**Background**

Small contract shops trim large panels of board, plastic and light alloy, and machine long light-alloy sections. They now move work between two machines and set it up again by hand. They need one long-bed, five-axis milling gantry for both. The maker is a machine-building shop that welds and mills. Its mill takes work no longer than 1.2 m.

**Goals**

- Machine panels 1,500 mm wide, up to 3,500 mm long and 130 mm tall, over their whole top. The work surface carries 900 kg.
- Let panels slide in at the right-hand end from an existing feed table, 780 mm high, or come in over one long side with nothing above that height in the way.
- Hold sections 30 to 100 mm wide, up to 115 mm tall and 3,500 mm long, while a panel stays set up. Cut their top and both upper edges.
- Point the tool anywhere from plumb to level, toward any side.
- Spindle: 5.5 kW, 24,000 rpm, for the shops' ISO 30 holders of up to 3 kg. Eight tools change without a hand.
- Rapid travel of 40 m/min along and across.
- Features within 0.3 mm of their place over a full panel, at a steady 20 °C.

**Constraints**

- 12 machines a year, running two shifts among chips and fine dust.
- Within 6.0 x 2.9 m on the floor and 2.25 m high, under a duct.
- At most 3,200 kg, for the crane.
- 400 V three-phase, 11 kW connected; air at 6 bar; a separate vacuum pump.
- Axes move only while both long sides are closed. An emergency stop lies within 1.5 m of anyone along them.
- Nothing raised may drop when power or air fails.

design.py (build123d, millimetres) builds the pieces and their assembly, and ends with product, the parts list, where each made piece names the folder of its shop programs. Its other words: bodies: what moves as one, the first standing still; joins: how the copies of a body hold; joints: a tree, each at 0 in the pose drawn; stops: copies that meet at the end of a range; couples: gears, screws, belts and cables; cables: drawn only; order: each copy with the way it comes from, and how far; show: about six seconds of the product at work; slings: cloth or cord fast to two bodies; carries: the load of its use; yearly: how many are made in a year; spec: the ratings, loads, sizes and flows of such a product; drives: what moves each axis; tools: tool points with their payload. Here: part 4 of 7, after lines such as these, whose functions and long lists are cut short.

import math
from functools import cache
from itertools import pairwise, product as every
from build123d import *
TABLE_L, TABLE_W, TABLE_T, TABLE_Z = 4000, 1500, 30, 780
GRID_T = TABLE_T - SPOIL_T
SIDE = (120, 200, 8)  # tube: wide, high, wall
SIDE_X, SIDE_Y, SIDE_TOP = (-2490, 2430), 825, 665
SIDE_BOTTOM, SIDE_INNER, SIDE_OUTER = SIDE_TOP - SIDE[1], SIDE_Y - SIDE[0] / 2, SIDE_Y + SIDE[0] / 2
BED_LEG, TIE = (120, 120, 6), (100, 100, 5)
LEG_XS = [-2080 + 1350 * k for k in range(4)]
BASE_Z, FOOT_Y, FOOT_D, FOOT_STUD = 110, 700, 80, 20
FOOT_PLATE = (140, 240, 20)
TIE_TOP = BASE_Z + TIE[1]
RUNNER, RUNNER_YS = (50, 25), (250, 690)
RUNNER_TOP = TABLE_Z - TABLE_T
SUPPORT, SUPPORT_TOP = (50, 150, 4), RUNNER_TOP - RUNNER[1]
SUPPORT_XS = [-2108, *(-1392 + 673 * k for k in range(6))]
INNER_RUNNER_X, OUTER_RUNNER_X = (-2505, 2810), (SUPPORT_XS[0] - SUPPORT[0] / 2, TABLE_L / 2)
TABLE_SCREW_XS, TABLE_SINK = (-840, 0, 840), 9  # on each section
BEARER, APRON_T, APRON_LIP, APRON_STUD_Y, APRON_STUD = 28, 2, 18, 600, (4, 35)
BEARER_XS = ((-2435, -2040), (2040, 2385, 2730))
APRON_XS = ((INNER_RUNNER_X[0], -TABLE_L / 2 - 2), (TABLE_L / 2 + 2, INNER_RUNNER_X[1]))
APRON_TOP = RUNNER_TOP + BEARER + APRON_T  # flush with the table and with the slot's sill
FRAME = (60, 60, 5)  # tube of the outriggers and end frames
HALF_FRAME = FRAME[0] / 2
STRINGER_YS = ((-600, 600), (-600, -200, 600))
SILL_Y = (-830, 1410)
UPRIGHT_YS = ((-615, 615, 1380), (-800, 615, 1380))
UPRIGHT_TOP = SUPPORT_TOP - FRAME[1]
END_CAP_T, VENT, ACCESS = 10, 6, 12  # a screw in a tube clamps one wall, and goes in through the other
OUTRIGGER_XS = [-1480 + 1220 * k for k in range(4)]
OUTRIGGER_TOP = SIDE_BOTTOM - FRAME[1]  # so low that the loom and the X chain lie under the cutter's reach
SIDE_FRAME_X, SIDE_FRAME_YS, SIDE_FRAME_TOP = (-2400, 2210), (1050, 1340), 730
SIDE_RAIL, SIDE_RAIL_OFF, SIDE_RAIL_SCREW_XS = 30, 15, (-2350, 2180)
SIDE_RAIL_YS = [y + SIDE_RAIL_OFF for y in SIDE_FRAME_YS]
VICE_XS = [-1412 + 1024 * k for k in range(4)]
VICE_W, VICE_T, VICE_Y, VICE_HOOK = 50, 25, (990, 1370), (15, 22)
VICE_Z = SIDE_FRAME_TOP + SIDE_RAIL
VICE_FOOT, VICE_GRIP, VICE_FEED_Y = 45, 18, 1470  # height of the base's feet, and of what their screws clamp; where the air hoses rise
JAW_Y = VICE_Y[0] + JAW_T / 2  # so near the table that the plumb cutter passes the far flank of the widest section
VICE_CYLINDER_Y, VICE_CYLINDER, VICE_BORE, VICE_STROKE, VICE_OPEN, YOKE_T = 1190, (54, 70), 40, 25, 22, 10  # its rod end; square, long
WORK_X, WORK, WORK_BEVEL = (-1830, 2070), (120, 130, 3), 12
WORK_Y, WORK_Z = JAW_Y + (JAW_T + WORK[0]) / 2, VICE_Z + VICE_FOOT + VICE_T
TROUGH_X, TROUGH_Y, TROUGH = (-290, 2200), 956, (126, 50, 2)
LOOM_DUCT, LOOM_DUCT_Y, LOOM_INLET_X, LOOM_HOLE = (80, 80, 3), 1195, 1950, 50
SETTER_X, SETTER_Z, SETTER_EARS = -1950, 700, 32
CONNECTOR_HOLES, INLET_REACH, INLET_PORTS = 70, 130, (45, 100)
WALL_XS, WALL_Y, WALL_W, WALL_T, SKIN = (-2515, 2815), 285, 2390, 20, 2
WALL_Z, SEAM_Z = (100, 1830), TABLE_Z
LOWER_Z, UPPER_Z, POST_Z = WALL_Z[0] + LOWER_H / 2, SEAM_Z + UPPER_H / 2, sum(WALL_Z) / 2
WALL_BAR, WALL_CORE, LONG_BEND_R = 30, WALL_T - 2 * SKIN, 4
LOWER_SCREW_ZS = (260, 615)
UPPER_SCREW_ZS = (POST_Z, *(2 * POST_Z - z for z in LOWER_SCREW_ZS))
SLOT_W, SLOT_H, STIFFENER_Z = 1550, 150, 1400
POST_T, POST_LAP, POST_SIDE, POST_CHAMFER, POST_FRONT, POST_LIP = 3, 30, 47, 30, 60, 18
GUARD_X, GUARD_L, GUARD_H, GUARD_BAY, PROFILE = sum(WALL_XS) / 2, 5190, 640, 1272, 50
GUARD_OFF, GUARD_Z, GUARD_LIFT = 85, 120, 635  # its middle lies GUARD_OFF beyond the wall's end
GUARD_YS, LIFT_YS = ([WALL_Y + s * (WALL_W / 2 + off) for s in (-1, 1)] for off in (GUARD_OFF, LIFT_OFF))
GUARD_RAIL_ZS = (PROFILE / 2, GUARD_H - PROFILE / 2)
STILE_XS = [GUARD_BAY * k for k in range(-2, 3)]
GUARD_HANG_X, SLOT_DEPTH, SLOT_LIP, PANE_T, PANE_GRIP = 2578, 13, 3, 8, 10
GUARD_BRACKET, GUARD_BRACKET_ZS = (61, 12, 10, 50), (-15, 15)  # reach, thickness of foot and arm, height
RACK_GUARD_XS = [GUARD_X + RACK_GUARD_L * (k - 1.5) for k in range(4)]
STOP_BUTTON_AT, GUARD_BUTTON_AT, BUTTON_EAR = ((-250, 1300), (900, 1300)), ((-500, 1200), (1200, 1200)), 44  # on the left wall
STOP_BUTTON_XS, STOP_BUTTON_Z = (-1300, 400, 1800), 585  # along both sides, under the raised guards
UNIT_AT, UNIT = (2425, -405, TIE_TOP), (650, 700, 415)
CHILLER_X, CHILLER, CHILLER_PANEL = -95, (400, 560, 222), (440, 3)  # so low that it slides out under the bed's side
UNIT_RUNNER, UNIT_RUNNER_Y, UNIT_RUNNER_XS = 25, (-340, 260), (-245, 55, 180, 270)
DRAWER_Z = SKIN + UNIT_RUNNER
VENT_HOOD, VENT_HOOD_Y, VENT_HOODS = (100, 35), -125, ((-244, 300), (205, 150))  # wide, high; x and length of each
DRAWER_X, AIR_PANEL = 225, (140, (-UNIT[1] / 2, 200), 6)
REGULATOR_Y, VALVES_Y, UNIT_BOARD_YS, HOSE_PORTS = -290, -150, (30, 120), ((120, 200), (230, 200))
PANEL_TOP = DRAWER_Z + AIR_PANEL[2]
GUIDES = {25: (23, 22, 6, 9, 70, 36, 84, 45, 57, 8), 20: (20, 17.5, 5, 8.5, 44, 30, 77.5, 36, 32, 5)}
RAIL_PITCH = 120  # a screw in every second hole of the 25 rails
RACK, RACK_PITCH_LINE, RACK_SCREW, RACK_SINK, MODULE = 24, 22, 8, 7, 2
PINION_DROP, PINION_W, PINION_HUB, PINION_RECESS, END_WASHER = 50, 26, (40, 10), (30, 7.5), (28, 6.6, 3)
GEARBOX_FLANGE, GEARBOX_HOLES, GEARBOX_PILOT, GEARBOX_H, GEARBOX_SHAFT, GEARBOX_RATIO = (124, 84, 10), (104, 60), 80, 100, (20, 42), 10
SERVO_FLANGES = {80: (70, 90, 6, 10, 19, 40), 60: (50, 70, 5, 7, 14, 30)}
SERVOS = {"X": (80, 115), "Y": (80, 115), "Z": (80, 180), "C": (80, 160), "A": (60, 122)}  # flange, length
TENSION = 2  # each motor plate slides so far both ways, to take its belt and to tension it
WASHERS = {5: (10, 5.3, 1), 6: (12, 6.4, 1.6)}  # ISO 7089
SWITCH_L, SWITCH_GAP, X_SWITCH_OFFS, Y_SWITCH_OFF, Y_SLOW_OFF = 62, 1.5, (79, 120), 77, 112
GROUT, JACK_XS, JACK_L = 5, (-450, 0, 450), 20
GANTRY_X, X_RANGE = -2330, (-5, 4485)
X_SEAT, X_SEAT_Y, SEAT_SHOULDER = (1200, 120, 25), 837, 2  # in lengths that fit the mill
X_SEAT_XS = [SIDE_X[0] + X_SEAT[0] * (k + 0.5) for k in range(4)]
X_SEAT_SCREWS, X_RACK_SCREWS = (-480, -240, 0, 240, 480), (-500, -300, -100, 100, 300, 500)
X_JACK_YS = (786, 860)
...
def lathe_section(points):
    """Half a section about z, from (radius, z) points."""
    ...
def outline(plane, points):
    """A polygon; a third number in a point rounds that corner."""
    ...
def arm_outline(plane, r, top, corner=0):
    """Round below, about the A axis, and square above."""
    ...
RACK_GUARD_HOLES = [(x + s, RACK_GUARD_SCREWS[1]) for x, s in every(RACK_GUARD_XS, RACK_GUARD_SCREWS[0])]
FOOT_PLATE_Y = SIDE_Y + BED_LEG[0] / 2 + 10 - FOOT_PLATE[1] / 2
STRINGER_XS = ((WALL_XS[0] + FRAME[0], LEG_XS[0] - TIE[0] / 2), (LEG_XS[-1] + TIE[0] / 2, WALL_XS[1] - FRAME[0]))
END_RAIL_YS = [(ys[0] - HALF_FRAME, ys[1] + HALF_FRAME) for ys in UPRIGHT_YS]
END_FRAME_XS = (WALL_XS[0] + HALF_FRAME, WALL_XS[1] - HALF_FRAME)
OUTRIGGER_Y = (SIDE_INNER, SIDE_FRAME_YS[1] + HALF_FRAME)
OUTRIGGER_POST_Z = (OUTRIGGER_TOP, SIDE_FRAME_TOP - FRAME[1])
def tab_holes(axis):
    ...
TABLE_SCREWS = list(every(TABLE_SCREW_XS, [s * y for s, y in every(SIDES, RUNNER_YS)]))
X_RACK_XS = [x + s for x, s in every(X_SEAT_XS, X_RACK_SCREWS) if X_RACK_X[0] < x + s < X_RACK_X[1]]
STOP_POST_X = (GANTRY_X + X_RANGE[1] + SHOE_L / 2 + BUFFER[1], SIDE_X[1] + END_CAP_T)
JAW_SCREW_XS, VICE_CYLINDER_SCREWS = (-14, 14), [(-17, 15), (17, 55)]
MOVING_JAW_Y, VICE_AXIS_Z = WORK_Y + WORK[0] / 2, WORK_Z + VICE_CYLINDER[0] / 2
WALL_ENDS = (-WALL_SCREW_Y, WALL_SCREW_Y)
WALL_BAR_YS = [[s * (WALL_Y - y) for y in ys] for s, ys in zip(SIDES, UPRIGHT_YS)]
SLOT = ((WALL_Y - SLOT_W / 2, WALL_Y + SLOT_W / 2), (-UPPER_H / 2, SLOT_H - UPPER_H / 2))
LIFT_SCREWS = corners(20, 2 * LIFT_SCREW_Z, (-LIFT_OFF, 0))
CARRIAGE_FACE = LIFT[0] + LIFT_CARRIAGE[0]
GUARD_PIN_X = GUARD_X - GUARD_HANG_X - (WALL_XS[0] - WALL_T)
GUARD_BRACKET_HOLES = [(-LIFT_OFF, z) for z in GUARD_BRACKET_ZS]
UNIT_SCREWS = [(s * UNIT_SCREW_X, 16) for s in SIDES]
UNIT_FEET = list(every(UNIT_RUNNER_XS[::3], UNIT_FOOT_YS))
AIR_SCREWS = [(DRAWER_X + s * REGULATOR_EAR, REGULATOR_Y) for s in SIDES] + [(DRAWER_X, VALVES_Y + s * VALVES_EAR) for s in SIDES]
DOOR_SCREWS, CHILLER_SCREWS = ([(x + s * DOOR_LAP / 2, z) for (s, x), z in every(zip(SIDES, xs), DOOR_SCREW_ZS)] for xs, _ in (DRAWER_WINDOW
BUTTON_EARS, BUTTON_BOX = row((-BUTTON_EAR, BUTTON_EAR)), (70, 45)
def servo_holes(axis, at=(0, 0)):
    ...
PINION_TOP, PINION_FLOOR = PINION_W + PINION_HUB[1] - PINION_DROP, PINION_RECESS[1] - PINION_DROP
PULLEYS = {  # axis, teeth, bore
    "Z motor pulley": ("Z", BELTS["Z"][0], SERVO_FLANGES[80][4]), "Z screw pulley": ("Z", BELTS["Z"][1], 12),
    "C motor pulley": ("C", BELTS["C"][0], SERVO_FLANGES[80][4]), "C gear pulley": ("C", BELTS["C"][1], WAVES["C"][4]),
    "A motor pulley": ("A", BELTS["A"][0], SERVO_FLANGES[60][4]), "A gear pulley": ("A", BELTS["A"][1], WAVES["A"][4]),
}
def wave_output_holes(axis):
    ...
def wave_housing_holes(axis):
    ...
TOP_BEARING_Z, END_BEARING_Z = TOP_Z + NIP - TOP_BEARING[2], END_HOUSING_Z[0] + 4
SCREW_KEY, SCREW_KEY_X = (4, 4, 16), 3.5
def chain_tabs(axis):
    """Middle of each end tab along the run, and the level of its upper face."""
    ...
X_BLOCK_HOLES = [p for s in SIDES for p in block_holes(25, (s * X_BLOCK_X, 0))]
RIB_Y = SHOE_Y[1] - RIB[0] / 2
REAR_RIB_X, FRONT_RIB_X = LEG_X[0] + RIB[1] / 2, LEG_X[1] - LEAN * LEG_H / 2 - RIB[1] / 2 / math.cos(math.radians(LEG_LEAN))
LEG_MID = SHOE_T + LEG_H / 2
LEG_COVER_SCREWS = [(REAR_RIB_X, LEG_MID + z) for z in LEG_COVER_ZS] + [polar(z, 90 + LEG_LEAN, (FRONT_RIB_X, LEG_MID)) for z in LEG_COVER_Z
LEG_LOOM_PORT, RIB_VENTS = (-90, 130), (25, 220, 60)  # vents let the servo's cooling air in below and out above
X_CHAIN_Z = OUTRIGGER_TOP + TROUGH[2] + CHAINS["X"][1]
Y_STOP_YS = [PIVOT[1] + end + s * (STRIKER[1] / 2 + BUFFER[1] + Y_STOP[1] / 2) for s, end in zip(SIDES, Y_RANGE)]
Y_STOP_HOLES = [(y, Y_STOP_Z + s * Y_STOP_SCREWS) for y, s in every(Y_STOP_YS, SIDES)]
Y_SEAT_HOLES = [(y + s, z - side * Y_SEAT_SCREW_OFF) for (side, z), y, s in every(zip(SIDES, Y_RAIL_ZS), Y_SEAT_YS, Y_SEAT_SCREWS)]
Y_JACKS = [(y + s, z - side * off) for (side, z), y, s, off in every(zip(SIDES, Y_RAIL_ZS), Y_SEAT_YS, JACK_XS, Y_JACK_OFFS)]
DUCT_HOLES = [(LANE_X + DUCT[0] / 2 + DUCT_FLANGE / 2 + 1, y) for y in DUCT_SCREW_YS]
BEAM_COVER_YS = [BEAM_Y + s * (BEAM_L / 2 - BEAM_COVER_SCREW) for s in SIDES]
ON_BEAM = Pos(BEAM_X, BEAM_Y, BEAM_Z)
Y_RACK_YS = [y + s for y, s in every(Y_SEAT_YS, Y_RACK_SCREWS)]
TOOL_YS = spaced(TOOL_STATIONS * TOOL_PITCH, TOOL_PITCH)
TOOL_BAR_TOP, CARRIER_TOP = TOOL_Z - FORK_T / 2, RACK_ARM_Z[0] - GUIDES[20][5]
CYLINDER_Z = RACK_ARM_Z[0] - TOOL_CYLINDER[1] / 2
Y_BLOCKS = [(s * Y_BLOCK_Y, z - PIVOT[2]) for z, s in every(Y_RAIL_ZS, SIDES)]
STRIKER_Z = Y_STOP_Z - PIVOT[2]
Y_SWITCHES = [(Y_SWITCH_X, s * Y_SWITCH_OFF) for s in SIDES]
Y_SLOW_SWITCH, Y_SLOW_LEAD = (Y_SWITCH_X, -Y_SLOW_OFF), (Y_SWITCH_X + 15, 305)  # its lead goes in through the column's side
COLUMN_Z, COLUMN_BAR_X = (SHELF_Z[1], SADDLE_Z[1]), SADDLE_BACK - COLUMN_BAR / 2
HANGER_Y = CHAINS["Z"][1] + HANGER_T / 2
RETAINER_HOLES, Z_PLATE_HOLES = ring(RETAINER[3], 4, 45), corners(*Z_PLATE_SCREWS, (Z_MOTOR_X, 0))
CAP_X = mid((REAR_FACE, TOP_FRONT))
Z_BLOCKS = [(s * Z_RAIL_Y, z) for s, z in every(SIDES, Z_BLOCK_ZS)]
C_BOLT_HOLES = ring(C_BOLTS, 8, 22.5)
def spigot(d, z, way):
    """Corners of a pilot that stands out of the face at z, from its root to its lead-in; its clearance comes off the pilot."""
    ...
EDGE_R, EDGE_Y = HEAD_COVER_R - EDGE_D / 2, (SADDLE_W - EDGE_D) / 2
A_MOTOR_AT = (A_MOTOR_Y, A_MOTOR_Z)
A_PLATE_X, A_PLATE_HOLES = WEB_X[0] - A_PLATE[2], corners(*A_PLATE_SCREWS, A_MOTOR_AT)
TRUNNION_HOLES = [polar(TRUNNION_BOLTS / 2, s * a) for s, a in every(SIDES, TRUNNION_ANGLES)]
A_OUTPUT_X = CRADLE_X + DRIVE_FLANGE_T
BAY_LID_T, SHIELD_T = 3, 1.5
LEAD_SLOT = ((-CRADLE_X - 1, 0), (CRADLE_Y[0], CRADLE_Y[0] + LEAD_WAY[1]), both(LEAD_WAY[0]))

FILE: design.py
def make_fork_body():
    """The bridge with the right arm: the A gear sits in the arm, its servo in the bridge."""
    with BuildPart() as body:
        top, t = FORK_TOP, size(WEB_X)
        extrude(outline(Plane.XZ, [(-GAP, top), (-GAP, BRIDGE_Z), (GAP, BRIDGE_Z, FORK_FILLET), (GAP, 0), (RIGHT_ARM_X, 0), (RIGHT_ARM_X, top)]), FORK_R, both=True)
        boss(on("+x", GAP), 2 * FORK_R, RIGHT_ARM_X - GAP)
        with BuildSketch(Plane.XZ.offset(-FORK_R)):
            with Locations((mid(BAY_X), mid(BAY_Z))):
                RectangleRounded(size(BAY_X), size(BAY_Z), FORK_FILLET)
        extrude(amount=FORK_R - BAY_Y, mode=CUT)
        extrude(arm_outline(Plane.YZ.offset(WEB_X[1]), RIGHT_POCKET, POCKET_TOP, POCKET_R), RIGHT_ARM_X - WEB_X[1], mode=CUT)
        recess = A_OUTPUT_X + 6
        drill(on("-x", GAP), TRUNNION_D + 2, recess - GAP)
        seat(on("-x", recess), WAVES["A"][0], WEB_X[0] - recess)
        drill(on("+x", WEB_X[1]), 72, t)
        clear(on("+x", WEB_X[1], wave_housing_holes("A")), 4, t)
        drill(on("+x", WEB_X[1], [A_MOTOR_AT]), SERVO_FLANGES[60][0], t)
        slot(on("+x", WEB_X[1], A_PLATE_HOLES), THREADS[5][2], t, TENSION, 90)
        tap(on("+x", RIGHT_ARM_X, RIGHT_LID_SCREWS), 4, 11)
        wall = GAP + BAY_X[0]
        drill(on("-x", -GAP, [ARM_WAY[:2]]), ARM_WAY[2], wall)
        tap(on("-x", -GAP, ARM_SCREWS[:2]), 8, 17)
        drill(on("-x", -GAP, ARM_SCREWS[2:]), 8, wall)
        drill(on("-x", -GAP, ARM_DOWELS), tight(6), wall)
        seat(on("+z", top), C_PILOT, PILOT_H - RELIEF)
        drill(on("+z", top), SLEEVE[0], top - BAY_Z[1])
        clear(on("+z", top, C_BOLT_HOLES), 8, top - BAY_Z[1])
        drill(on("-z", BRIDGE_Z, C_BOLT_HOLES), THREADS[8][3], BAY_Z[0] - BRIDGE_Z)  # ways for the driver
        drill(on("-z", BRIDGE_Z, SHIELD_SCREWS), 4, BAY_Z[0] - BRIDGE_Z)
        tap(on("+y", FORK_R, BAY_LID_SCREWS), 4, 9)
    return body.part


STOP_SWING = (A_RANGE[0] - 2, A_RANGE[1] + 2)


def make_fork_arm():
    """The left arm: trunnion bearing, stop slot and the cables' way down."""
    swing = CenterArc((0, 0), STOP_PIN_R, STOP_SWING[0], size(STOP_SWING))
    with BuildPart() as arm:
        t = -GAP - LEFT_ARM_X
        extrude(arm_outline(Plane.YZ.offset(LEFT_ARM_X), FORK_R, FORK_TOP), t)
        extrude(arm_outline(Plane.YZ.offset(LEFT_ARM_X), LEFT_POCKET, POCKET_TOP, POCKET_R), LEFT_POCKET_X - LEFT_ARM_X, mode=CUT)
        drill(on("+x", -GAP), TRUNNION_D + 2, -GAP - A_BEARING_X)
        seat(on("+x", A_BEARING_X), A_SEAT, A_BEARING[2] + FLOAT / 2)
        drill(on("+x", -GAP), A_BEARING[1] - 8, t)
        with BuildSketch(Plane.YZ.offset(A_BEARING_X)):
            SlotArc(swing, DOWELS["Stop pin"][0] + 1)
        extrude(amount=-8, mode=CUT)
        drill(on("+x", -GAP, [ARM_WAY[:2]]), ARM_WAY[2], t)
        clear(on("-x", LEFT_ARM_X, ARM_SCREWS), 8, t, sunk=13)
        hole_and_slot(on("+x", -GAP, ARM_DOWELS), DOWELS["Arm dowel"][0])
        tap(on("-x", LEFT_ARM_X, LEFT_LID_SCREWS), 4, 11)
    return arm.part


def seal_outline(pocket, width):
    with BuildSketch(Plane.YZ) as band:
        for grow, mode in ((SEAL_OFF + width / 2, Mode.ADD), (SEAL_OFF - width / 2, CUT)):
            add(arm_outline(Plane.XY, pocket + grow, POCKET_TOP + grow, POCKET_R + grow), mode=mode)
    return band.sketch


def make_lid(side, r, t, pocket, depth, screws, sunk):
    """Stands on x = 0 toward that side."""
    with BuildPart() as lid:
        extrude(arm_outline(Plane.YZ, r, FORK_TOP), side * t)
        extrude(arm_outline(Plane.YZ, pocket, POCKET_TOP, POCKET_R), side * depth, mode=CUT)
        extrude(seal_outline(pocket, SEAL_GROOVE[0]), side * SEAL_GROOVE[1], mode=CUT)
        clear(on("+x" if side > 0 else "-x", side * t, screws), 4, t, sunk)
    return lid.part


def make_right_lid():
    return make_lid(1, *RIGHT_LID, RIGHT_POCKET, 3.5, RIGHT_LID_SCREWS, 4)


def make_left_lid():
    return make_lid(-1, *LEFT_LID, LEFT_POCKET, LEFT_LID[1] - 4, LEFT_LID_SCREWS, 5)


def make_lid_seal(pocket):
    """O-ring cord, drawn as it is squeezed in its groove."""
    with BuildPart() as seal:
        extrude(seal_outline(pocket, SEAL_D), SEAL_D / 2 - 0.1, both=True)
    return seal.part


def make_bay_lid():
    with BuildPart() as lid:
        with BuildSketch(Plane.XZ):
            with Locations(BAY_LID_AT):
                RectangleRounded(*BAY_LID, 4)
                with GridLocations(80, 14, 2, 5):  # vents for the servo
                    SlotOverall(60, 6, mode=CUT)
        extrude(amount=-BAY_LID_T)
        clear(on("-y", 0, BAY_LID_SCREWS), 4, BAY_LID_T)
    return lid.part


def make_bay_filter():
    """Keeps the dust that passes the lid's vents from the belt and the bearings."""
    with BuildPart() as mat:
        Box(*BAY_FILTER, align=ABOVE)
    return mat.part


def make_bridge_shield():
    with BuildPart() as shield:
        with BuildSketch():
            RectangleRounded(108, 100, 6)
        extrude(amount=-SHIELD_T)
        clear(on("+z", 0, SHIELD_SCREWS), 4, SHIELD_T)
    return shield.part


def make_cradle(slotted=True):
    with BuildPart() as cradle:
        (y0, y1), h, pilot = CRADLE_Y, CRADLE_H, WAVES["A"][10]
        extrude(outline(Plane.YZ, [(y0, -h), (y1, -h), (y1, CRADLE_STEP[1]), CRADLE_STEP, (CRADLE_STEP[0], h, FORK_FILLET), (y0, h)]), CRADLE_X, both=True)
        seat(on("-y", y0), SPINDLE_D, size(CRADLE_Y))
        tap(on("-y", y0, ring(SPINDLE_BOLTS, 6, 30)), 5, 13)
        seat(on("+x", CRADLE_X) + on("-x", -CRADLE_X), pilot, CRADLE_X)  # one bore centres both the drive flange and the trunnion
        tap(on("+x", CRADLE_X, TRUNNION_HOLES) + on("-x", -CRADLE_X, TRUNNION_HOLES), 5, 14)
        if slotted:
            block(*LEAD_SLOT, CUT)
    return cradle.part


def make_slot_filler():
    """Drawn as it is squeezed in the slot."""
    with BuildPart() as filler:
        Box(*SLOT_FILLER, LEAD_WAY[0], align=(Align.MIN, Align.MIN, Align.CENTER))
    return filler.part


def make_drive_flange():
    """Between the cradle, at z = 0, and the A gear's output."""
    with BuildPart() as flange:
        t, pilot, bore = DRIVE_FLANGE_T, WAVES["A"][10], WAVES["A"][5] / 2
        revolve(lathe_section([(bore, -PILOT_H), *spigot(pilot, 0, -1)[::-1], (TRUNNION_D / 2, 0),
            (TRUNNION_D / 2, t), *spigot(pilot, t, 1), (bore, t + PILOT_H)]), Axis.Z)
        clear(on("-z", 0, wave_output_holes("A")), 4, t, sunk=4.5)
        clear(on("+z", t, TRUNNION_HOLES), 5, t)
    return flange.part


def make_trunnion():
    """Hollow, for the spindle's cables; z = 0 bears on the cradle."""
    with BuildPart() as trunnion:
        t, r, bore, shoulder = TRUNNION_T, A_BEARING[0] / 2 + 0.005, TRUNNION_BORE / 2, -A_BEARING_X - CRADLE_X
        end = shoulder + A_BEARING[2] + 2
        journal = [(r + 3.5, t), (r + 3.5, shoulder), (r, shoulder), (r, end - 1), (r - 1, end)]
        revolve(lathe_section([(bore, -PILOT_H), *spigot(WAVES["A"][10], 0, -1)[::-1], (TRUNNION_D / 2, 0), (TRUNNION_D / 2, t), *journal, (bore, end)]), Axis.Z)
        clear(on("+z", t, TRUNNION_HOLES), 5, t, TRUNNION_SINK)
        drill(on("+z", t, [(STOP_PIN_R, 0)]), tight(DOWELS["Stop pin"][0]), t)
    return trunnion.part


# ---------------------------------------------------------------- where each piece lies; near copies come before far ones, left before right
ALONG_Y, UPRIGHT, OVER, ROUND = Rot(0, 0, 90), Rot(0, -90, 0), Rot(180, 0, 0), Rot(0, 0, 180)
ENDS = (0, 1)


def sided(x, y, z):
    """A far piece at y and its near twin, turned about."""
    return [Pos(x, -y, z) * ROUND, Pos(x, y, z)]


def twins(xs, y, z):
    return [sided(x, y, z)[k] for k, x in every(ENDS, xs)]


def on_head(places=(Pos(),)):
    return within([Pos(*PIVOT)], places)


def bed_ends(beyond, points):
    return [at for s in SIDES for way, x in (("-x", SIDE_X[0] - beyond), ("+x", SIDE_X[1] + beyond)) for at in facing(way, x, [(s * SIDE_Y + y, z) for y, z in points])]


def walls(z):
    return [Pos(WALL_XS[0] - WALL_T, WALL_Y, z), Pos(WALL_XS[1] + WALL_T, WALL_Y, z) * ROUND]


def post_corners(z):
    turns = (Rot(0, 0, 0), Rot(0, 180, 0), OVER, ROUND)
    return [Pos(x + side * WALL_T, WALL_Y + s * WALL_W / 2, z) * turn for (s, (side, x)), turn in zip(every(SIDES, zip(SIDES, WALL_XS)), turns)]


def lifts(zs):
    return [Pos(0, y - WALL_Y, 0) * wall for y, z in zip(LIFT_YS, zs) for wall in walls(z)]


def guard_levels(z):
    """How high a rail of the near guard, which is down, and of the far one, which is up, lies."""
    return GUARD_Z + z, GUARD_Z + z + GUARD_LIFT


def on_far_post(k, way):
    """On a face of an outer post of the side frame, with x pointing down."""
    middle = Vector(OUTRIGGER_XS[k], SIDE_FRAME_YS[1], mid(OUTRIGGER_POST_Z))
    return Location(Plane(middle + Vector(WAYS[way]) * HALF_FRAME, x_dir=WAYS["-z"], z_dir=WAYS[way]))


X_SEATS, X_RAILS, X_RACKS = twins(X_SEAT_XS, X_SEAT_Y, SIDE_TOP + GROUT), sided(X_RAIL_X, X_RAIL_Y, X_RAIL_Z), sided(mid(X_RACK_X), X_RACK_BACK, X_RAIL_Z)
X_RAIL_HOLES, X_RACK_HOLES = spaced(X_RAIL_L, RAIL_PITCH), [x - mid(X_RACK_X) for x in X_RACK_XS]
LEGS, LEG_FLANGES = sided(GANTRY_X, X_RAIL_Y, SHOE_Z), sided(LEG_FLANGE_X, X_RAIL_Y, LEG_FLANGE_Z)
LEG_COVERS = [Pos(GANTRY_X, s * (X_RAIL_Y + SHOE_Y[1]), SHOE_Z) for s in SIDES]
BEAM_COVERS = [facing(way, BEAM_Y + s * (BEAM_L / 2 + 2 * COVER_T), [(BEAM_X, BEAM_Z)])[0] for way, s in zip(("+y", "-y"), SIDES)]
Y_SEATS = [on("+x", Y_SEAT_FACE, row(Y_SEAT_YS, z)) for z in Y_RAIL_ZS]
Y_RAILS, Y_RAIL_HOLES = on("+x", Y_SEAT_FACE + Y_SEAT_T, [(BEAM_Y, z) for z in Y_RAIL_ZS]), spaced(2 * Y_SEAT_L, RAIL_PITCH)
Y_RACK, Y_RACK_HOLES = Pos(Y_RACK_BACK, mid(Y_RACK_Y), Y_RACK_Z) * Rot(0, 0, -90), [mid(Y_RACK_Y) - y for y in Y_RACK_YS]
Y_STOP_X = BEAM_FACE + Y_STOP[0] / 2
GEARBOXES = within(LEGS, [Pos(0, X_PINION_Y, SHOE_FLOOR)]) + on_head([Pos(Y_PINION_X, 0, SHELF_Z[1]) * ALONG_Y])
SERVO_AT = {
    "X": within(GEARBOXES[:2], [Pos(0, 0, GEARBOX_H)]), "Y": within(GEARBOXES[2:], [Pos(0, 0, GEARBOX_H)]),
    "Z": on_head([Pos(Z_MOTOR_X, 0, TOP_Z) * OVER]), "C": on_head([Pos(*C_MOTOR_AT, C_PLATE_Z + C_PLATE_T)]), "A": on_head(on("-x", A_PLATE_X, [A_MOTOR_AT])),
}
WAVE_AT = {"C": on_head([Pos(0, 0, C_FACE)]), "A": on_head(on("+x", A_OUTPUT_X))}
PULLEY_AT = {
    "Z motor pulley": on_head([Pos(Z_MOTOR_X, 0, Z_BELT_Z) * OVER]), "Z screw pulley": on_head([Pos(Z_SCREW_X, 0, Z_BELT_Z)]),
    "C motor pulley": on_head([Pos(*C_MOTOR_AT, C_BELT_Z)]), "C gear pulley": on_head([Pos(0, 0, C_BELT_Z)]),
    "A motor pulley": on_head(on("-x", A_BELT_X, [A_MOTOR_AT])), "A gear pulley": on_head(on("+x", A_BELT_X)),
}
CHAIN_AT = {
    "X": Pos(X_CHAIN_AT, TROUGH_Y, X_CHAIN_Z), "Y": Pos(LANE_X, Y_CHAIN_AT, BEAM_TOP + CHAINS["Y"][1]) * ALONG_Y,
    "Z": Pos(*PIVOT) * Location(Plane((Z_CHAIN_AT[0], 0, Z_CHAIN_AT[1]), x_dir=WAYS["+z"], z_dir=WAYS["-y"])),
}
Z_RAILS, Z_RAIL_ROW = on_head([Pos(SADDLE_FACE, s * Z_RAIL_Y, mid(Z_RAIL_Z)) * Rot(0, 90, 0) for s in SIDES]), spaced(size(Z_RAIL_Z), Z_RAIL_PITCH)
TOOL_RAILS = [Pos(mid(TOOL_RAIL_X), s * TOOL_RAIL_Y, RACK_ARM_Z[0]) * OVER for s in SIDES]
CARRIERS, TOOL_CYLINDERS = [Pos(TOOL_BLOCK_X, s * TOOL_RAIL_Y, CARRIER_TOP) for s in SIDES], [Pos(TOOL_CYLINDER_X, s * TOOL_CYLINDER_Y, CYLINDER_Z) for s in SIDES]
SPINDLE_AT, TRUNNION_AT, DRIVE_FLANGE_AT = on_head(on("+y", -GAUGE)), on_head(on("-x", -CRADLE_X)), on_head(on("+x", CRADLE_X))
ON_LANE, IN_UNIT, POSTS = Pos(LANE_X, 0, BEAM_TOP), Pos(*UNIT_AT), post_corners(POST_Z)
GUARDS = [Pos(GUARD_X, y, z) * turn for y, z, turn in zip(GUARD_YS, guard_levels(0), (Pos(), ROUND))]
GUARD_BRACKETS = [post_corners(guard_levels(z)[k // 2])[k] for k, z in every(range(4), GUARD_RAIL_ZS)]
BOARDS = [*(IN_UNIT * Pos(DRAWER_X, y, PANEL_TOP + SPACER_H) for y in UNIT_BOARD_YS),
    Pos(*PIVOT) * Location(Plane((BOARD_AT[0], COLUMN_SIDE_T - SADDLE_W / 2 + SPACER_H, BOARD_AT[1]), x_dir=WAYS["+z"], z_dir=WAYS["+y"]))]
# Connector and vacuum inlet look along the bed, so that their plugs stay inside the far guard.
CONNECTOR_AT, INLET_AT, EARTH_AT = on_far_post(3, "-x"), on_far_post(2, "-x"), on_far_post(3, "+y")
SETTER_AT = Pos(SETTER_X, SIDE_FRAME_YS[0] + HALF_FRAME, SETTER_Z)

WALL_BUTTONS, GUARD_BUTTONS = (facing("-x", WALL_XS[0] - WALL_T, points) for points in (STOP_BUTTON_AT, GUARD_BUTTON_AT))
STOP_BUTTONS = (facing("-y", -SIDE_OUTER, row(STOP_BUTTON_XS[::-1], STOP_BUTTON_Z)) + WALL_BUTTONS
    + facing("+y", OUTRIGGER_Y[1], row(STOP_BUTTON_XS, SIDE_FRAME_TOP - HALF_FRAME)))
APRON_STUDS = [(x, s * APRON_STUD_Y) for xs in BEARER_XS for x, s in every(xs, SIDES)]
VICE_CYLINDERS = [Pos(x, VICE_CYLINDER_Y, VICE_AXIS_Z) for x in VICE_XS]
LOCK_NUTS = {"Foot nut": (FOOT_STUD, 30, 18), "Switch nut": (12, 18, 6), "Apron nut": (4, 7, 3.2)}  # thread, across flats, high
X_BUFFERS = row((-SIDE_Y, SIDE_Y), BUFFER_Z)
LIP_INNER = UNIT[1] / 2 - 2 * SKIN


def on_shoes(z, k):
    """Where each shoe has its limit switch, or its slow-down switch."""
    return within(LEGS, on("+z", z, [X_SWITCHES[k]]))


X_SWITCH_Z = X_RAIL_Z + RACK + SWITCH_GAP - SHOE_Z


def on_tab(axis, end, way, off):
    x, top = chain_tabs(axis)[end]
    return within([CHAIN_AT[axis]], on(way, top + off, [(x, y) for y in tab_holes(axis)]))


PLACES = {
    # bed
    "Side member": [Pos(mid(SIDE_X), s * SIDE_Y, SIDE_TOP - SIDE[1] / 2) for s in SIDES],
    "End cap": bed_ends(0, [(0, SIDE_TOP - SIDE[1] / 2)]),
    "Bed leg": [Pos(x, s * SIDE_Y, mid((BASE_Z, SIDE_BOTTOM))) * UPRIGHT for s, x in every(SIDES, LEG_XS)],
    "Tie": [Pos(x, 0, BASE_Z + TIE[1] / 2) * ALONG_Y for x in LEG_XS],
    "Foot plate": twins(LEG_XS, FOOT_PLATE_Y, BASE_Z),
    "Table support": [Pos(x, 0, SUPPORT_TOP - SUPPORT[1] / 2) * ALONG_Y for x in SUPPORT_XS],
    "Inner runner": [Pos(mid(INNER_RUNNER_X), s * RUNNER_YS[0], SUPPORT_TOP) for s in SIDES],
    "Outer runner": [Pos(mid(OUTER_RUNNER_X), s * RUNNER_YS[1], SUPPORT_TOP) for s in SIDES],
    "Apron bearer": [Pos(x, 0, RUNNER_TOP) * ALONG_Y for xs in BEARER_XS for x in xs],
    "Left stringer": [Pos(mid(STRINGER_XS[0]), y, TIE_TOP - HALF_FRAME) for y in STRINGER_YS[0]],
    "Right stringer": [Pos(mid(STRINGER_XS[1]), y, TIE_TOP - HALF_FRAME) for y in STRINGER_YS[1]],
    "Sill": [Pos(x, mid(SILL_Y), TIE_TOP - HALF_FRAME) * ALONG_Y for x in END_FRAME_XS],
    "Upright": [Pos(x, y, mid((TIE_TOP, UPRIGHT_TOP))) * turn * UPRIGHT for x, ys, turn in zip(END_FRAME_XS, UPRIGHT_YS, (Pos(), ROUND)) for y in ys],
    "Left end rail": [Pos(END_FRAME_XS[0], mid(END_RAIL_YS[0]), UPRIGHT_TOP + HALF_FRAME) * ALONG_Y],
    "Right end rail": [Pos(END_FRAME_XS[1], mid(END_RAIL_YS[1]), UPRIGHT_TOP + HALF_FRAME) * ALONG_Y],
    "Rack post": [Pos(END_FRAME_XS[0], s * RACK_POST_Y, RACK_ARM_Z[0]) for s in SIDES],
    "Outrigger pad": [Pos(x, SIDE_Y, SIDE_BOTTOM - HALF_FRAME) * ALONG_Y for x in OUTRIGGER_XS],
    "Outrigger": [Pos(x, mid(OUTRIGGER_Y), OUTRIGGER_TOP - HALF_FRAME) * ALONG_Y for x in OUTRIGGER_XS],
    "Outrigger post": [Pos(x, y, mid(OUTRIGGER_POST_Z)) * ALONG_Y * UPRIGHT for y, x in every(SIDE_FRAME_YS, OUTRIGGER_XS)],
    "Rung": [Pos(x, mid(SIDE_FRAME_YS), SIDE_FRAME_TOP - HALF_FRAME) * ALONG_Y for x in OUTRIGGER_XS],
    "Frame tube": [Pos(mid(SIDE_FRAME_X), y, SIDE_FRAME_TOP - HALF_FRAME) for y in SIDE_FRAME_YS],
    "Trough": [Pos(mid(TROUGH_X), TROUGH_Y, OUTRIGGER_TOP)],
    "Loom duct": [Pos(mid(TROUGH_X), LOOM_DUCT_Y, OUTRIGGER_TOP + LOOM_DUCT[1] / 2)],
    "Duct grommet": on("+z", OUTRIGGER_TOP + LOOM_DUCT[1] - LOOM_DUCT[2], [(LOOM_INLET_X, LOOM_DUCT_Y)]),
    "Foot": twins(LEG_XS, FOOT_Y, 0),
    "Foot nut": twins(LEG_XS, FOOT_Y, BASE_Z - FOOT_PLATE[2] - LOCK_NUTS["Foot nut"][2]),
    **{name: [Pos(s * TABLE_L / 4, 0, z) for s in SIDES]
        for name, z in (("Table section", RUNNER_TOP), ("Zone valve", RUNNER_TOP), ("Spoil board", RUNNER_TOP + GRID_T))},
    "Left apron": [Pos(mid(APRON_XS[0]), 0, APRON_TOP)],
    "Right apron": [Pos(mid(APRON_XS[1]), 0, APRON_TOP)],
    "Apron stud": on("-z", APRON_TOP, APRON_STUDS), "Apron nut": on("-z", RUNNER_TOP, APRON_STUDS),
    "X seat": X_SEATS, "X grout": sided(X_RAIL_X, SIDE_Y, SIDE_TOP), "X rail": X_RAILS, "X rack": X_RACKS,
    "Rack guard": [Pos(x, -SIDE_OUTER, 0) for x in RACK_GUARD_XS],
    "X stop": bed_ends(END_CAP_T, [(0, X_STOP_Z)]),
    "Buffer": on("+x", SIDE_X[0] - END_CAP_T, X_BUFFERS) + on("-x", STOP_POST_X[0], X_BUFFERS) + [on(way, y - s * Y_STOP[1] / 2, [(Y_STOP_X, Y_STOP_Z)])[0]
        for way, s, y in zip(("+y", "-y"), SIDES, Y_STOP_YS)],
    "Stop post": on("-x", STOP_POST_X[1], X_BUFFERS),
    "Side rail": [Pos(mid(SIDE_FRAME_X), y, SIDE_FRAME_TOP + SIDE_RAIL / 2) for y in SIDE_RAIL_YS],
    "Vice base": [Pos(x, mid(VICE_Y), VICE_Z) for x in VICE_XS], "Fixed jaw": [Pos(x, JAW_Y, WORK_Z) for x in VICE_XS],
    "Vice cylinder": VICE_CYLINDERS, "Vice ram": VICE_CYLINDERS, "Moving jaw": [Pos(x, MOVING_JAW_Y, VICE_AXIS_Z) for x in VICE_XS],
    "Work section": [Pos(mid(WORK_X), WORK_Y, WORK_Z)],
    "Base connector": [CONNECTOR_AT], "Vacuum inlet": [INLET_AT], "Earth lug": [EARTH_AT], "Tool setter": [SETTER_AT],
    "Stop button": STOP_BUTTONS, "Guard button": GUARD_BUTTONS,
    # walls, posts and guards
    "Lower skin": walls(LOWER_Z), "Left upper skin": walls(UPPER_Z)[:1], "Right upper skin": walls(UPPER_Z)[1:],
    **{f"{end} {level} liner": [walls(z)[k] * Pos(WALL_T - SKIN, 0, 0)] for k, end in enumerate(("Left", "Right"))
        for level, z in (("lower", LOWER_Z), ("upper", UPPER_Z))},
    "Lower bar": [wall * Pos(SKIN, y, 0) for wall, ys in zip(walls(LOWER_Z), WALL_BAR_YS) for y in (*WALL_ENDS, *ys)],
    "Upper bar": within(walls(UPPER_Z), [Pos(SKIN, y, 0) for y in WALL_ENDS]),
    "Wall rail": within(walls(STIFFENER_Z), [Pos(SKIN, 0, 0)]) + [walls(UPPER_Z)[1] * Pos(SKIN, mid(SLOT[0]), SLOT[1][1])],
    "Slot jamb": [walls(UPPER_Z)[1] * Pos(SKIN, y + s * WALL_CORE / 2, SLOT[1][1]) for s, y in zip(SIDES, SLOT[0])],
    "Post": POSTS[::3], "Opposite post": POSTS[1:3], "Post cap": post_corners(WALL_Z[1] + POST_T / 2),
    "Lift barrel": lifts((POST_Z, POST_Z)), "Lift idler": lifts(guard_levels(GUARD_RAIL_ZS[0])), "Lift carriage": lifts(guard_levels(GUARD_RAIL_ZS[1])),
    "Guard bracket": GUARD_BRACKETS, "Guard pin": within(GUARD_BRACKETS, on("+y", PROFILE / 2 - GUARD_OFF - SLOT_DEPTH, [(GUARD_PIN_X, 0)])),
    "Guard rail": within(GUARDS, [Pos(0, 0, GUARD_RAIL_ZS[0]) * Rot(0, 180, 0), Pos(0, 0, GUARD_RAIL_ZS[1])]),
    "Guard stile": within(GUARDS, [Pos(x, 0, GUARD_H / 2) * UPRIGHT for x in STILE_XS]),
    **dict.fromkeys(("Pane", "Pane gasket"), within(GUARDS, [Pos(mid(bay), 0, GUARD_H / 2) for bay in pairwise(STILE_XS)])),
    # service unit
    "Unit base": [IN_UNIT], "Air panel": [IN_UNIT], "Unit hood": [IN_UNIT], "Unit door": [IN_UNIT * Pos(0, -UNIT[1] / 2, 0)],
    "Unit runner": [IN_UNIT * Pos(x, 0, 0) for x in UNIT_RUNNER_XS],
    "Clinch nut": within([IN_UNIT], on("+y", -LIP_INNER, UNIT_SCREWS) + on("-y", LIP_INNER, UNIT_SCREWS) + on("+y", SKIN - UNIT[1] / 2, DOOR_SCREWS + CHILLER_SCREWS))
        + within(WALL_BUTTONS + GUARD_BUTTONS, on("-z", -SKIN, BUTTON_EARS)),
    **{name: [IN_UNIT * Pos(x, VENT_HOOD_Y, UNIT[2] + VENT_HOOD[1])] for name, (x, _) in zip(("Long vent hood", "Short vent hood"), VENT_HOODS)},
    "Chiller": [IN_UNIT * Pos(CHILLER_X, -UNIT[1] / 2, DRAWER_Z)],
    "Air regulator": [IN_UNIT * Pos(DRAWER_X, REGULATOR_Y, PANEL_TOP)], "Valve terminal": [IN_UNIT * Pos(DRAWER_X, VALVES_Y, PANEL_TOP)],
    "Sensor board": BOARDS, "Spacer": within(BOARDS, on("+z", -SPACER_H, corners(*BOARD_HOLES))),
    # legs and beam
    "X block": [Pos(GANTRY_X + x * X_BLOCK_X, s * X_RAIL_Y, X_RAIL_Z) for s, x in every(SIDES, SIDES)],
    "Shoe": LEGS, "Leg flange": LEG_FLANGES,
    "Leg web": [Pos(GANTRY_X, s * (X_RAIL_Y + SHOE_Y[0] + WEB_T / 2), SHOE_Z + SHOE_T) for s in SIDES],
    "Rear rib": [Pos(GANTRY_X + REAR_RIB_X, s * (X_RAIL_Y + RIB_Y), SHOE_Z + LEG_MID) * UPRIGHT for s in SIDES],
    "Front rib": [Pos(GANTRY_X + FRONT_RIB_X, s * (X_RAIL_Y + RIB_Y), SHOE_Z + LEG_MID) * Rot(0, -90 - LEG_LEAN, 0) for s in SIDES],
    "Near leg cover": LEG_COVERS[:1], "Far leg cover": LEG_COVERS[1:], "X chain bracket": LEG_COVERS[1:],
    "Chain block": [Pos(X_CHAIN_ENDS[1] - CHAIN_TAB / 2, TROUGH_Y, X_CHAIN_Z + CHAINS["X"][1])],
    "Grommet": within([IN_UNIT], on("+y", UNIT[1] / 2 - SKIN, HOSE_PORTS)) + within(LEG_COVERS[1:], on("+y", 0, [LEG_LOOM_PORT])),
    "Pendant rest": [LEG_COVERS[0] * Pos(PENDANT_AT[0], -SKIN, PENDANT_AT[1] - SHOE_Z)],
    "Beam": [ON_BEAM], "Diaphragm": [Pos(BEAM_X, y, BEAM_Z) for y in DIAPHRAGM_YS], "Beam cover": BEAM_COVERS,
    "Beam pad": within(LEG_FLANGES, [Pos(0, 0, LEG_FLANGE[1])]),
    "Leg dowel": within(LEG_FLANGES, on("+z", LEG_FLANGE[1] - DOWELS["Leg dowel"][1] / 2, LEG_DOWELS)),
    "Gearbox": GEARBOXES, "Gearbox output": GEARBOXES, "Gearbox input": GEARBOXES, "Pinion": GEARBOXES,
    "Gearbox washer": within(GEARBOXES, on("+z", GEARBOX_FLANGE[2], corners(*GEARBOX_HOLES))), "End washer": within(GEARBOXES, on("-z", PINION_FLOOR)),
    **{f"{axis} {part}": places for axis, places in SERVO_AT.items() for part in ("servo", "rotor")},
    "Limit switch": on_shoes(X_SWITCH_Z, 0) + on_shoes(X_SWITCH_Z, 1)
        + on_head(on("+z", Y_RACK_Z + RACK + SWITCH_GAP - PIVOT[2], Y_SWITCHES) + on("-x", SLIDE_BACK - SWITCH_GAP, [Z_SWITCH_AT])
            + on("+z", Y_RACK_Z + RACK + SWITCH_GAP - PIVOT[2], [Y_SLOW_SWITCH])),
    "Switch nut": on_shoes(SHOE_T, 0) + on_shoes(SHOE_T, 1) + on_head(on("+z", SHELF_Z[1], Y_SWITCHES) + on("-x", SADDLE_BACK, [Z_SWITCH_AT])
        + on("+z", SHELF_Z[1], [Y_SLOW_SWITCH])),
    "Lower Y seat": Y_SEATS[0], "Upper Y seat": Y_SEATS[1], "Y rail": Y_RAILS, "Y rack": [Y_RACK],
    "Y grout": [on("+x", BEAM_FACE, [(BEAM_Y, z)])[0] * turn for z, turn in zip(Y_RAIL_ZS, (Pos(), ROUND))],
    "Y stop": [Pos(Y_STOP_X, y, Y_STOP_Z) for y in Y_STOP_YS],
    "Y duct": [ON_LANE], "Hood band": [ON_LANE], "Hood cheek": [ON_LANE * Pos(x, 0, 0) for x in both(DUCT[0] - COVER_T)],
    **{f"{axis} chain": [at] for axis, at in CHAIN_AT.items()},
    "X chain nut": on_tab("X", 0, "-z", -CHAIN_WALL - TROUGH[2]), "Y chain nut": on_tab("Y", 1, "-z", -CHAIN_WALL - BRACKET_SHEET),
    # tool rack
    "Rack arm": [Pos(0, 0, mid(RACK_ARM_Z)) * turn for turn in (OVER, Pos())],
    "Tool rail": TOOL_RAILS, "Tool block": [Pos(TOOL_BLOCK_X, s * TOOL_RAIL_Y, RACK_ARM_Z[0]) * OVER for s in SIDES],
    "Tool carrier": CARRIERS, "Tool bar": [Pos(TOOL_BAR_X, 0, TOOL_BAR_TOP) * ALONG_Y],
    "Tool cylinder": TOOL_CYLINDERS, "Tool rod": TOOL_CYLINDERS,
    "Rod plate": sided(ROD_END_X + ROD_PLATE_T / 2, TOOL_RAIL_Y, CARRIER_TOP),
    "Tool fork": [Pos(TOOL_X, y, TOOL_Z) for y in TOOL_YS],
    "Tool": [Pos(TOOL_X, y, TOOL_Z - GROOVE_Z) for y in TOOL_YS[:-1]] + SPINDLE_AT,
    # saddle and column
    "Y block": on_head(on("+x", SADDLE_BACK - GUIDES[25][5], Y_BLOCKS)),
    **dict.fromkeys(("Saddle", "Shelf", "Column rear", "Y chain bracket", "Top plate"), on_head()),
    "Striker": on_head([Pos(SADDLE_BACK, 0, STRIKER_Z)]),
    "Column bar": on_head([Pos(COLUMN_BAR_X, s * COLUMN_BAR_Y, 0) for s in SIDES]),
    "Column side": on_head([Pos(0, s * COLUMN_SIDE_Y, 0) for s in SIDES]),
    "Cap": on_head([Pos(CAP_X, 0, CAP_Z[1])]), "Cap strip": on_head([Pos(0, y, 0) for y in both(SADDLE_W + 3 * COVER_T)]),
    "Chain hanger": on_head([Pos(0, HANGER_Y, 0)]), "Z rail": Z_RAILS,
    **{name: on_head([Pos(Z_SCREW_X, 0, z) for z in zs]) for name, *zs in (
        ("Ball screw", 0), ("Ball nut", NUT_Z[1]), ("Nut housing", NUT_Z[1]), ("End housing", END_HOUSING_Z[0]), ("Retainer", TOP_Z + NIP), ("Lock nut", TOP_Z + NIP),
        ("Top bearing inner", TOP_BEARING_Z), ("Top bearing outer", TOP_BEARING_Z), ("End bearing inner", END_BEARING_Z), ("End bearing outer", END_BEARING_Z),
        ("Z buffer", Z_BUFFER_Z, SADDLE_Z[1] - Z_BUFFER[2]))},
    "Z motor plate": on_head([Pos(Z_MOTOR_X, 0, TOP_Z)]), "Z plate washer": on_head(on("+z", TOP_Z + Z_PLATE[2], Z_PLATE_HOLES)),
    **PULLEY_AT, "Screw key": within(PULLEY_AT["Z screw pulley"], [Pos(SCREW_KEY_X, 0, 0)]),
    "Z belt": within(PULLEY_AT["Z screw pulley"], [ROUND]),
    "C belt": within(PULLEY_AT["C gear pulley"], [Rot(0, 0, math.degrees(math.atan2(*C_MOTOR_AT[::-1])))]),
    "A belt": within(PULLEY_AT["A gear pulley"], [Rot(0, 0, math.degrees(math.atan2(*A_MOTOR_AT[::-1])))]),
    # slide and head
    "Z block": on_head([Pos(SADDLE_FACE, y, z) * Rot(0, 90, 0) for y, z in Z_BLOCKS]),
    **dict.fromkeys(("Slide", "C housing", "C motor plate", "Chain arm", "Head plug", "Cover front", "Fork body", "Fork arm", "Cradle"), on_head()),
    "Slide rib": on_head([Pos(0, s * Z_RAIL_Y, 0) for s in SIDES]), "Cover block": on_head([Pos(0, s * STAY_SCREW_Y, 0) for s in SIDES]),
    "Housing dowel": on_head(on("+x", SLIDE_FACE - DOWELS["Housing dowel"][1] / 3, C_DOWELS)),
    "Cover side": on_head([Pos(0, y, 0) for y in both(SADDLE_W - HEAD_COVER_T)]), "Cover edge": on_head([Pos(0, s * EDGE_Y, 0) for s in SIDES]),
    **{f"{axis} gear {part}": places for axis, places in WAVE_AT.items() for part in ("housing", "output", "input")},

    "C flange": on_head([Pos(0, 0, FORK_TOP)]), "Cable sleeve": on_head([Pos(0, 0, SLEEVE_Z[0])]),
    "C plate washer": on_head(on("+z", C_PLATE_Z + C_PLATE_T, C_PLATE_SCREWS)),
    "A motor plate": on_head(on("-x", WEB_X[0], [A_MOTOR_AT])), "A plate washer": on_head(on("+x", WEB_X[1], A_PLATE_HOLES)),
    "Arm dowel": on_head(on("+x", -GAP - DOWELS["Arm dowel"][1] / 2, ARM_DOWELS)),
    "Right lid": on_head([Pos(RIGHT_ARM_X, 0, 0)]), "Right seal": on_head([Pos(RIGHT_ARM_X + SEAL_GROOVE[1] / 2, 0, 0)]),
    "Left lid": on_head([Pos(LEFT_ARM_X, 0, 0)]), "Left seal": on_head([Pos(LEFT_ARM_X - SEAL_GROOVE[1] / 2, 0, 0)]),
    "Bay lid": on_head([Pos(0, FORK_R, 0)]), "Bay filter": on_head(on("-y", FORK_R, [BAY_LID_AT])), "Bridge shield": on_head([Pos(0, 0, BRIDGE_Z)]),
    "Drive flange": DRIVE_FLANGE_AT, "Trunnion": TRUNNION_AT, "Stop pin": within(TRUNNION_AT, [Pos(STOP_PIN_R, 0, 0)]),
    "A bearing inner": on_head(on("-x", A_BEARING_X)), "A bearing outer": on_head(on("-x", A_BEARING_X)),
    "Spindle housing": SPINDLE_AT, "Spindle shaft": SPINDLE_AT, "Slot filler": on_head([Pos(-CRADLE_X, CRADLE_Y[0], 0)]),
}

# ---------------------------------------------------------------- screws: standard, thread, length, and the places where their heads bear
# All screws on the gantry, and all set screws, go in with medium thread locker.
SOCKET, BUTTON, SUNK, GRUB = "ISO4762", "ISO7380", "ISO10642", "ISO4026"


def on_rails(rails, nominal, holes):
    return within(rails, on("+z", GUIDES[nominal][1] - GUIDES[nominal][3], row(holes)))


def on_servos(*axes):
    return [at for axis in axes for at in within(SERVO_AT[axis], on("+z", SERVO_FLANGES[SERVOS[axis][0]][3], servo_holes(axis)))]


def on_washers(name, thread):
    return within(PLACES[name], [Pos(0, 0, WASHERS[thread][2])])


SCREWS = {
    "Table screw": (SOCKET, 8, 30, within(PLACES["Table section"], on("+z", GRID_T - TABLE_SINK, TABLE_SCREWS))),
    "X jack screw": (GRUB, 6, JACK_L, within(X_SEATS, on("+z", JACK_L - GROUT, [(x, y - X_SEAT_Y) for x, y in every(JACK_XS, X_JACK_YS)]))),
    "X seat screw": (SOCKET, 8, 30, within(X_SEATS, on("+z", X_SEAT[2] - SEAT_SHOULDER - 9, row(X_SEAT_SCREWS, SIDE_Y - X_SEAT_Y)))),
    "X rail screw": (SOCKET, 6, 25, on_rails(X_RAILS, 25, X_RAIL_HOLES)),
    "X rack screw": (SOCKET, 6, 30, within(X_RACKS, on("+z", RACK - RACK_SINK, row(X_RACK_HOLES, -RACK_SCREW)))),
    "X stop screw": (SUNK, 8, 20, bed_ends(END_CAP_T + X_STOP[2], [(s * X_STOP_SCREWS[0], X_STOP_SCREWS[1]) for s in SIDES])),
    "Post stud": (GRUB, 6, 20, on("+x", STOP_POST_X[1] + X_STOP[2], X_BUFFERS)),
    "Side rail screw": (SOCKET, 5, 30, on("+z", VICE_Z - SLOT_DEPTH * SIDE_RAIL / PROFILE, list(every(SIDE_RAIL_SCREW_XS, SIDE_RAIL_YS)))),
    "Rack guard screw": (BUTTON, 6, 12, on("-y", -SIDE_OUTER - SKIN, RACK_GUARD_HOLES)),
    "Vice screw": (SOCKET, 5, 55, on("+z", VICE_Z + VICE_GRIP, list(every(VICE_XS, SIDE_RAIL_YS)))),
    "Jaw screw": (SOCKET, 6, 40, within(PLACES["Fixed jaw"], on("-z", -VICE_T, row(JAW_SCREW_XS)))),
    "Vice cylinder screw": (SOCKET, 6, 35, within(VICE_CYLINDERS, on("-z", WORK_Z - VICE_T - VICE_AXIS_Z, VICE_CYLINDER_SCREWS))),
    "Moving jaw screw": (SOCKET, 5, 16, within(PLACES["Moving jaw"], on("-y", 6, row(JAW_SCREW_XS)))),
    "Earth screw": (SOCKET, 5, 8, [EARTH_AT * Pos(0, 0, 1)]),
    "Connector screw": (SOCKET, 5, 12, within([CONNECTOR_AT, INLET_AT], on("+z", 5, row((-CONNECTOR_HOLES, CONNECTOR_HOLES))))),
    "Setter screw": (SOCKET, 5, 12, within([SETTER_AT], on("+y", 5, row((-SETTER_EARS, SETTER_EARS))))),
    "Button screw": (BUTTON, 4, 10, within(STOP_BUTTONS + GUARD_BUTTONS, on("+z", 4, BUTTON_EARS))),
    "Wall screw": (SOCKET, 6, 16, [at for way, x, ys in zip(("+x", "-x"), (WALL_XS[0] + FRAME[2], WALL_XS[1] - FRAME[2]), UPRIGHT_YS)
        for at in on(way, x, list(every(ys, LOWER_SCREW_ZS)))]),
    "Lower post screw": (BUTTON, 6, 16, within(walls(0), on("-x", -POST_T, list(every(WALL_ENDS, LOWER_SCREW_ZS))))),
    "Upper post screw": (BUTTON, 6, 16, within(walls(0), on("-x", -POST_T, list(every(WALL_ENDS, UPPER_SCREW_ZS))))),
    "Lift screw": (BUTTON, 6, 16, within(POSTS, on("-x", -POST_T, LIFT_SCREWS))),
    "Carriage screw": (SOCKET, 6, 20, within(GUARD_BRACKETS, on("+x", CARRIAGE_FACE + GUARD_BRACKET[1], GUARD_BRACKET_HOLES))),
    "Stile screw": (BUTTON, 8, 55, within(GUARDS, on("-z", SLOT_DEPTH, row(STILE_XS)) + on("+z", GUARD_H - SLOT_DEPTH, row(STILE_XS)))),
    "Hood screw": (BUTTON, 4, 8, within([IN_UNIT], flanks(UNIT[1] / 2, UNIT_SCREWS))),
    "Door screw": (BUTTON, 4, 8, within(PLACES["Unit door"], on("-y", -SKIN, DOOR_SCREWS))),
    "Unit screw": (SOCKET, 6, 16, within([IN_UNIT], on("-z", -FRAME[2], UNIT_FEET))),
    "Chiller screw": (BUTTON, 4, 8, within([IN_UNIT], on("-y", -UNIT[1] / 2 - CHILLER_PANEL[1], CHILLER_SCREWS))),
    "Air panel screw": (SOCKET, 4, 8, within([IN_UNIT], on("+z", PANEL_TOP + 3, AIR_SCREWS))),
    "Board screw": (SOCKET, 3, 12, within(BOARDS, on("+z", BOARD[2], corners(*BOARD_HOLES)))),
    "X block screw": (SOCKET, 8, 30, within(LEGS, on("+z", SHOE_T - 9, X_BLOCK_HOLES))),
    "Leg screw": (SOCKET, 10, 25, within(LEG_FLANGES, on("-z", 0, LEG_SCREWS))),
    "Leg cover screw": (BUTTON, 5, 10, [cover * at
        for cover, at_side in zip(LEG_COVERS, (on("-y", -SKIN, LEG_COVER_SCREWS), on("+y", SKIN, LEG_COVER_SCREWS))) for at in at_side]),
    "Beam cover screw": (BUTTON, 5, 10, [at for y in BEAM_COVER_YS
        for at in on("+z", BEAM_TOP + COVER_T, [(BEAM_X + x, y) for x in BEAM_COVER_TOP_XS]) + on("+x", BEAM_FACE + COVER_T, [(y, BEAM_Z)])
            + on("-x", BEAM_FACE - BEAM[0] - COVER_T, [(y, BEAM_Z)])]),
    "X bracket screw": (SOCKET, 6, 12, within(LEG_COVERS[1:], on("+y", BRACKET_SHEET, row(SHOE_EDGE_XS, SHOE_T / 2)))),
    "Gearbox screw": (SOCKET, 6, 25, on_washers("Gearbox washer", 6)),
    "Servo screw": (SOCKET, 6, 20, on_servos("X", "Y")),
    "C servo screw": (SOCKET, 6, 18, on_servos("C")),
    "Z servo screw": (SOCKET, 6, 16, on_servos("Z")),
    "A servo screw": (SOCKET, 5, 12, on_servos("A")),
    "Z plate screw": (SOCKET, 6, 20, on_washers("Z plate washer", 6)),
    "A plate screw": (SOCKET, 5, 14, on_washers("A plate washer", 5)),
    "Pinion screw": (BUTTON, 6, 16, within(PLACES["End washer"], on("+z", END_WASHER[2]))),
    "Pulley screw": (GRUB, 4, 6, [at for name, (*_, bore) in PULLEYS.items() for at in within(PULLEY_AT[name], on("+y", bore / 2 + 6))]),
    "Y jack screw": (GRUB, 6, JACK_L, on("+x", BEAM_FACE + JACK_L, Y_JACKS)),
    "Y seat screw": (SOCKET, 8, 25, on("+x", Y_SEAT_FACE + Y_SEAT_GRIP, Y_SEAT_HOLES)),
    "Y rail screw": (SOCKET, 6, 25, on_rails(Y_RAILS, 25, Y_RAIL_HOLES)),
    "Y rack screw": (SOCKET, 6, 25, within([Y_RACK], on("+z", RACK - RACK_SINK, row(Y_RACK_HOLES, -RACK_SCREW)))),
    "Y stop screw": (SOCKET, 6, 45, on("+x", BEAM_FACE + Y_STOP[0], Y_STOP_HOLES)),
    "Duct screw": (BUTTON, 5, 10, on("+z", BEAM_TOP + COVER_T, DUCT_HOLES)),
    "X chain screw": (SOCKET, 5, 14, on_tab("X", 0, "+z", 0) + on_tab("X", 1, "-z", -CHAIN_WALL)),
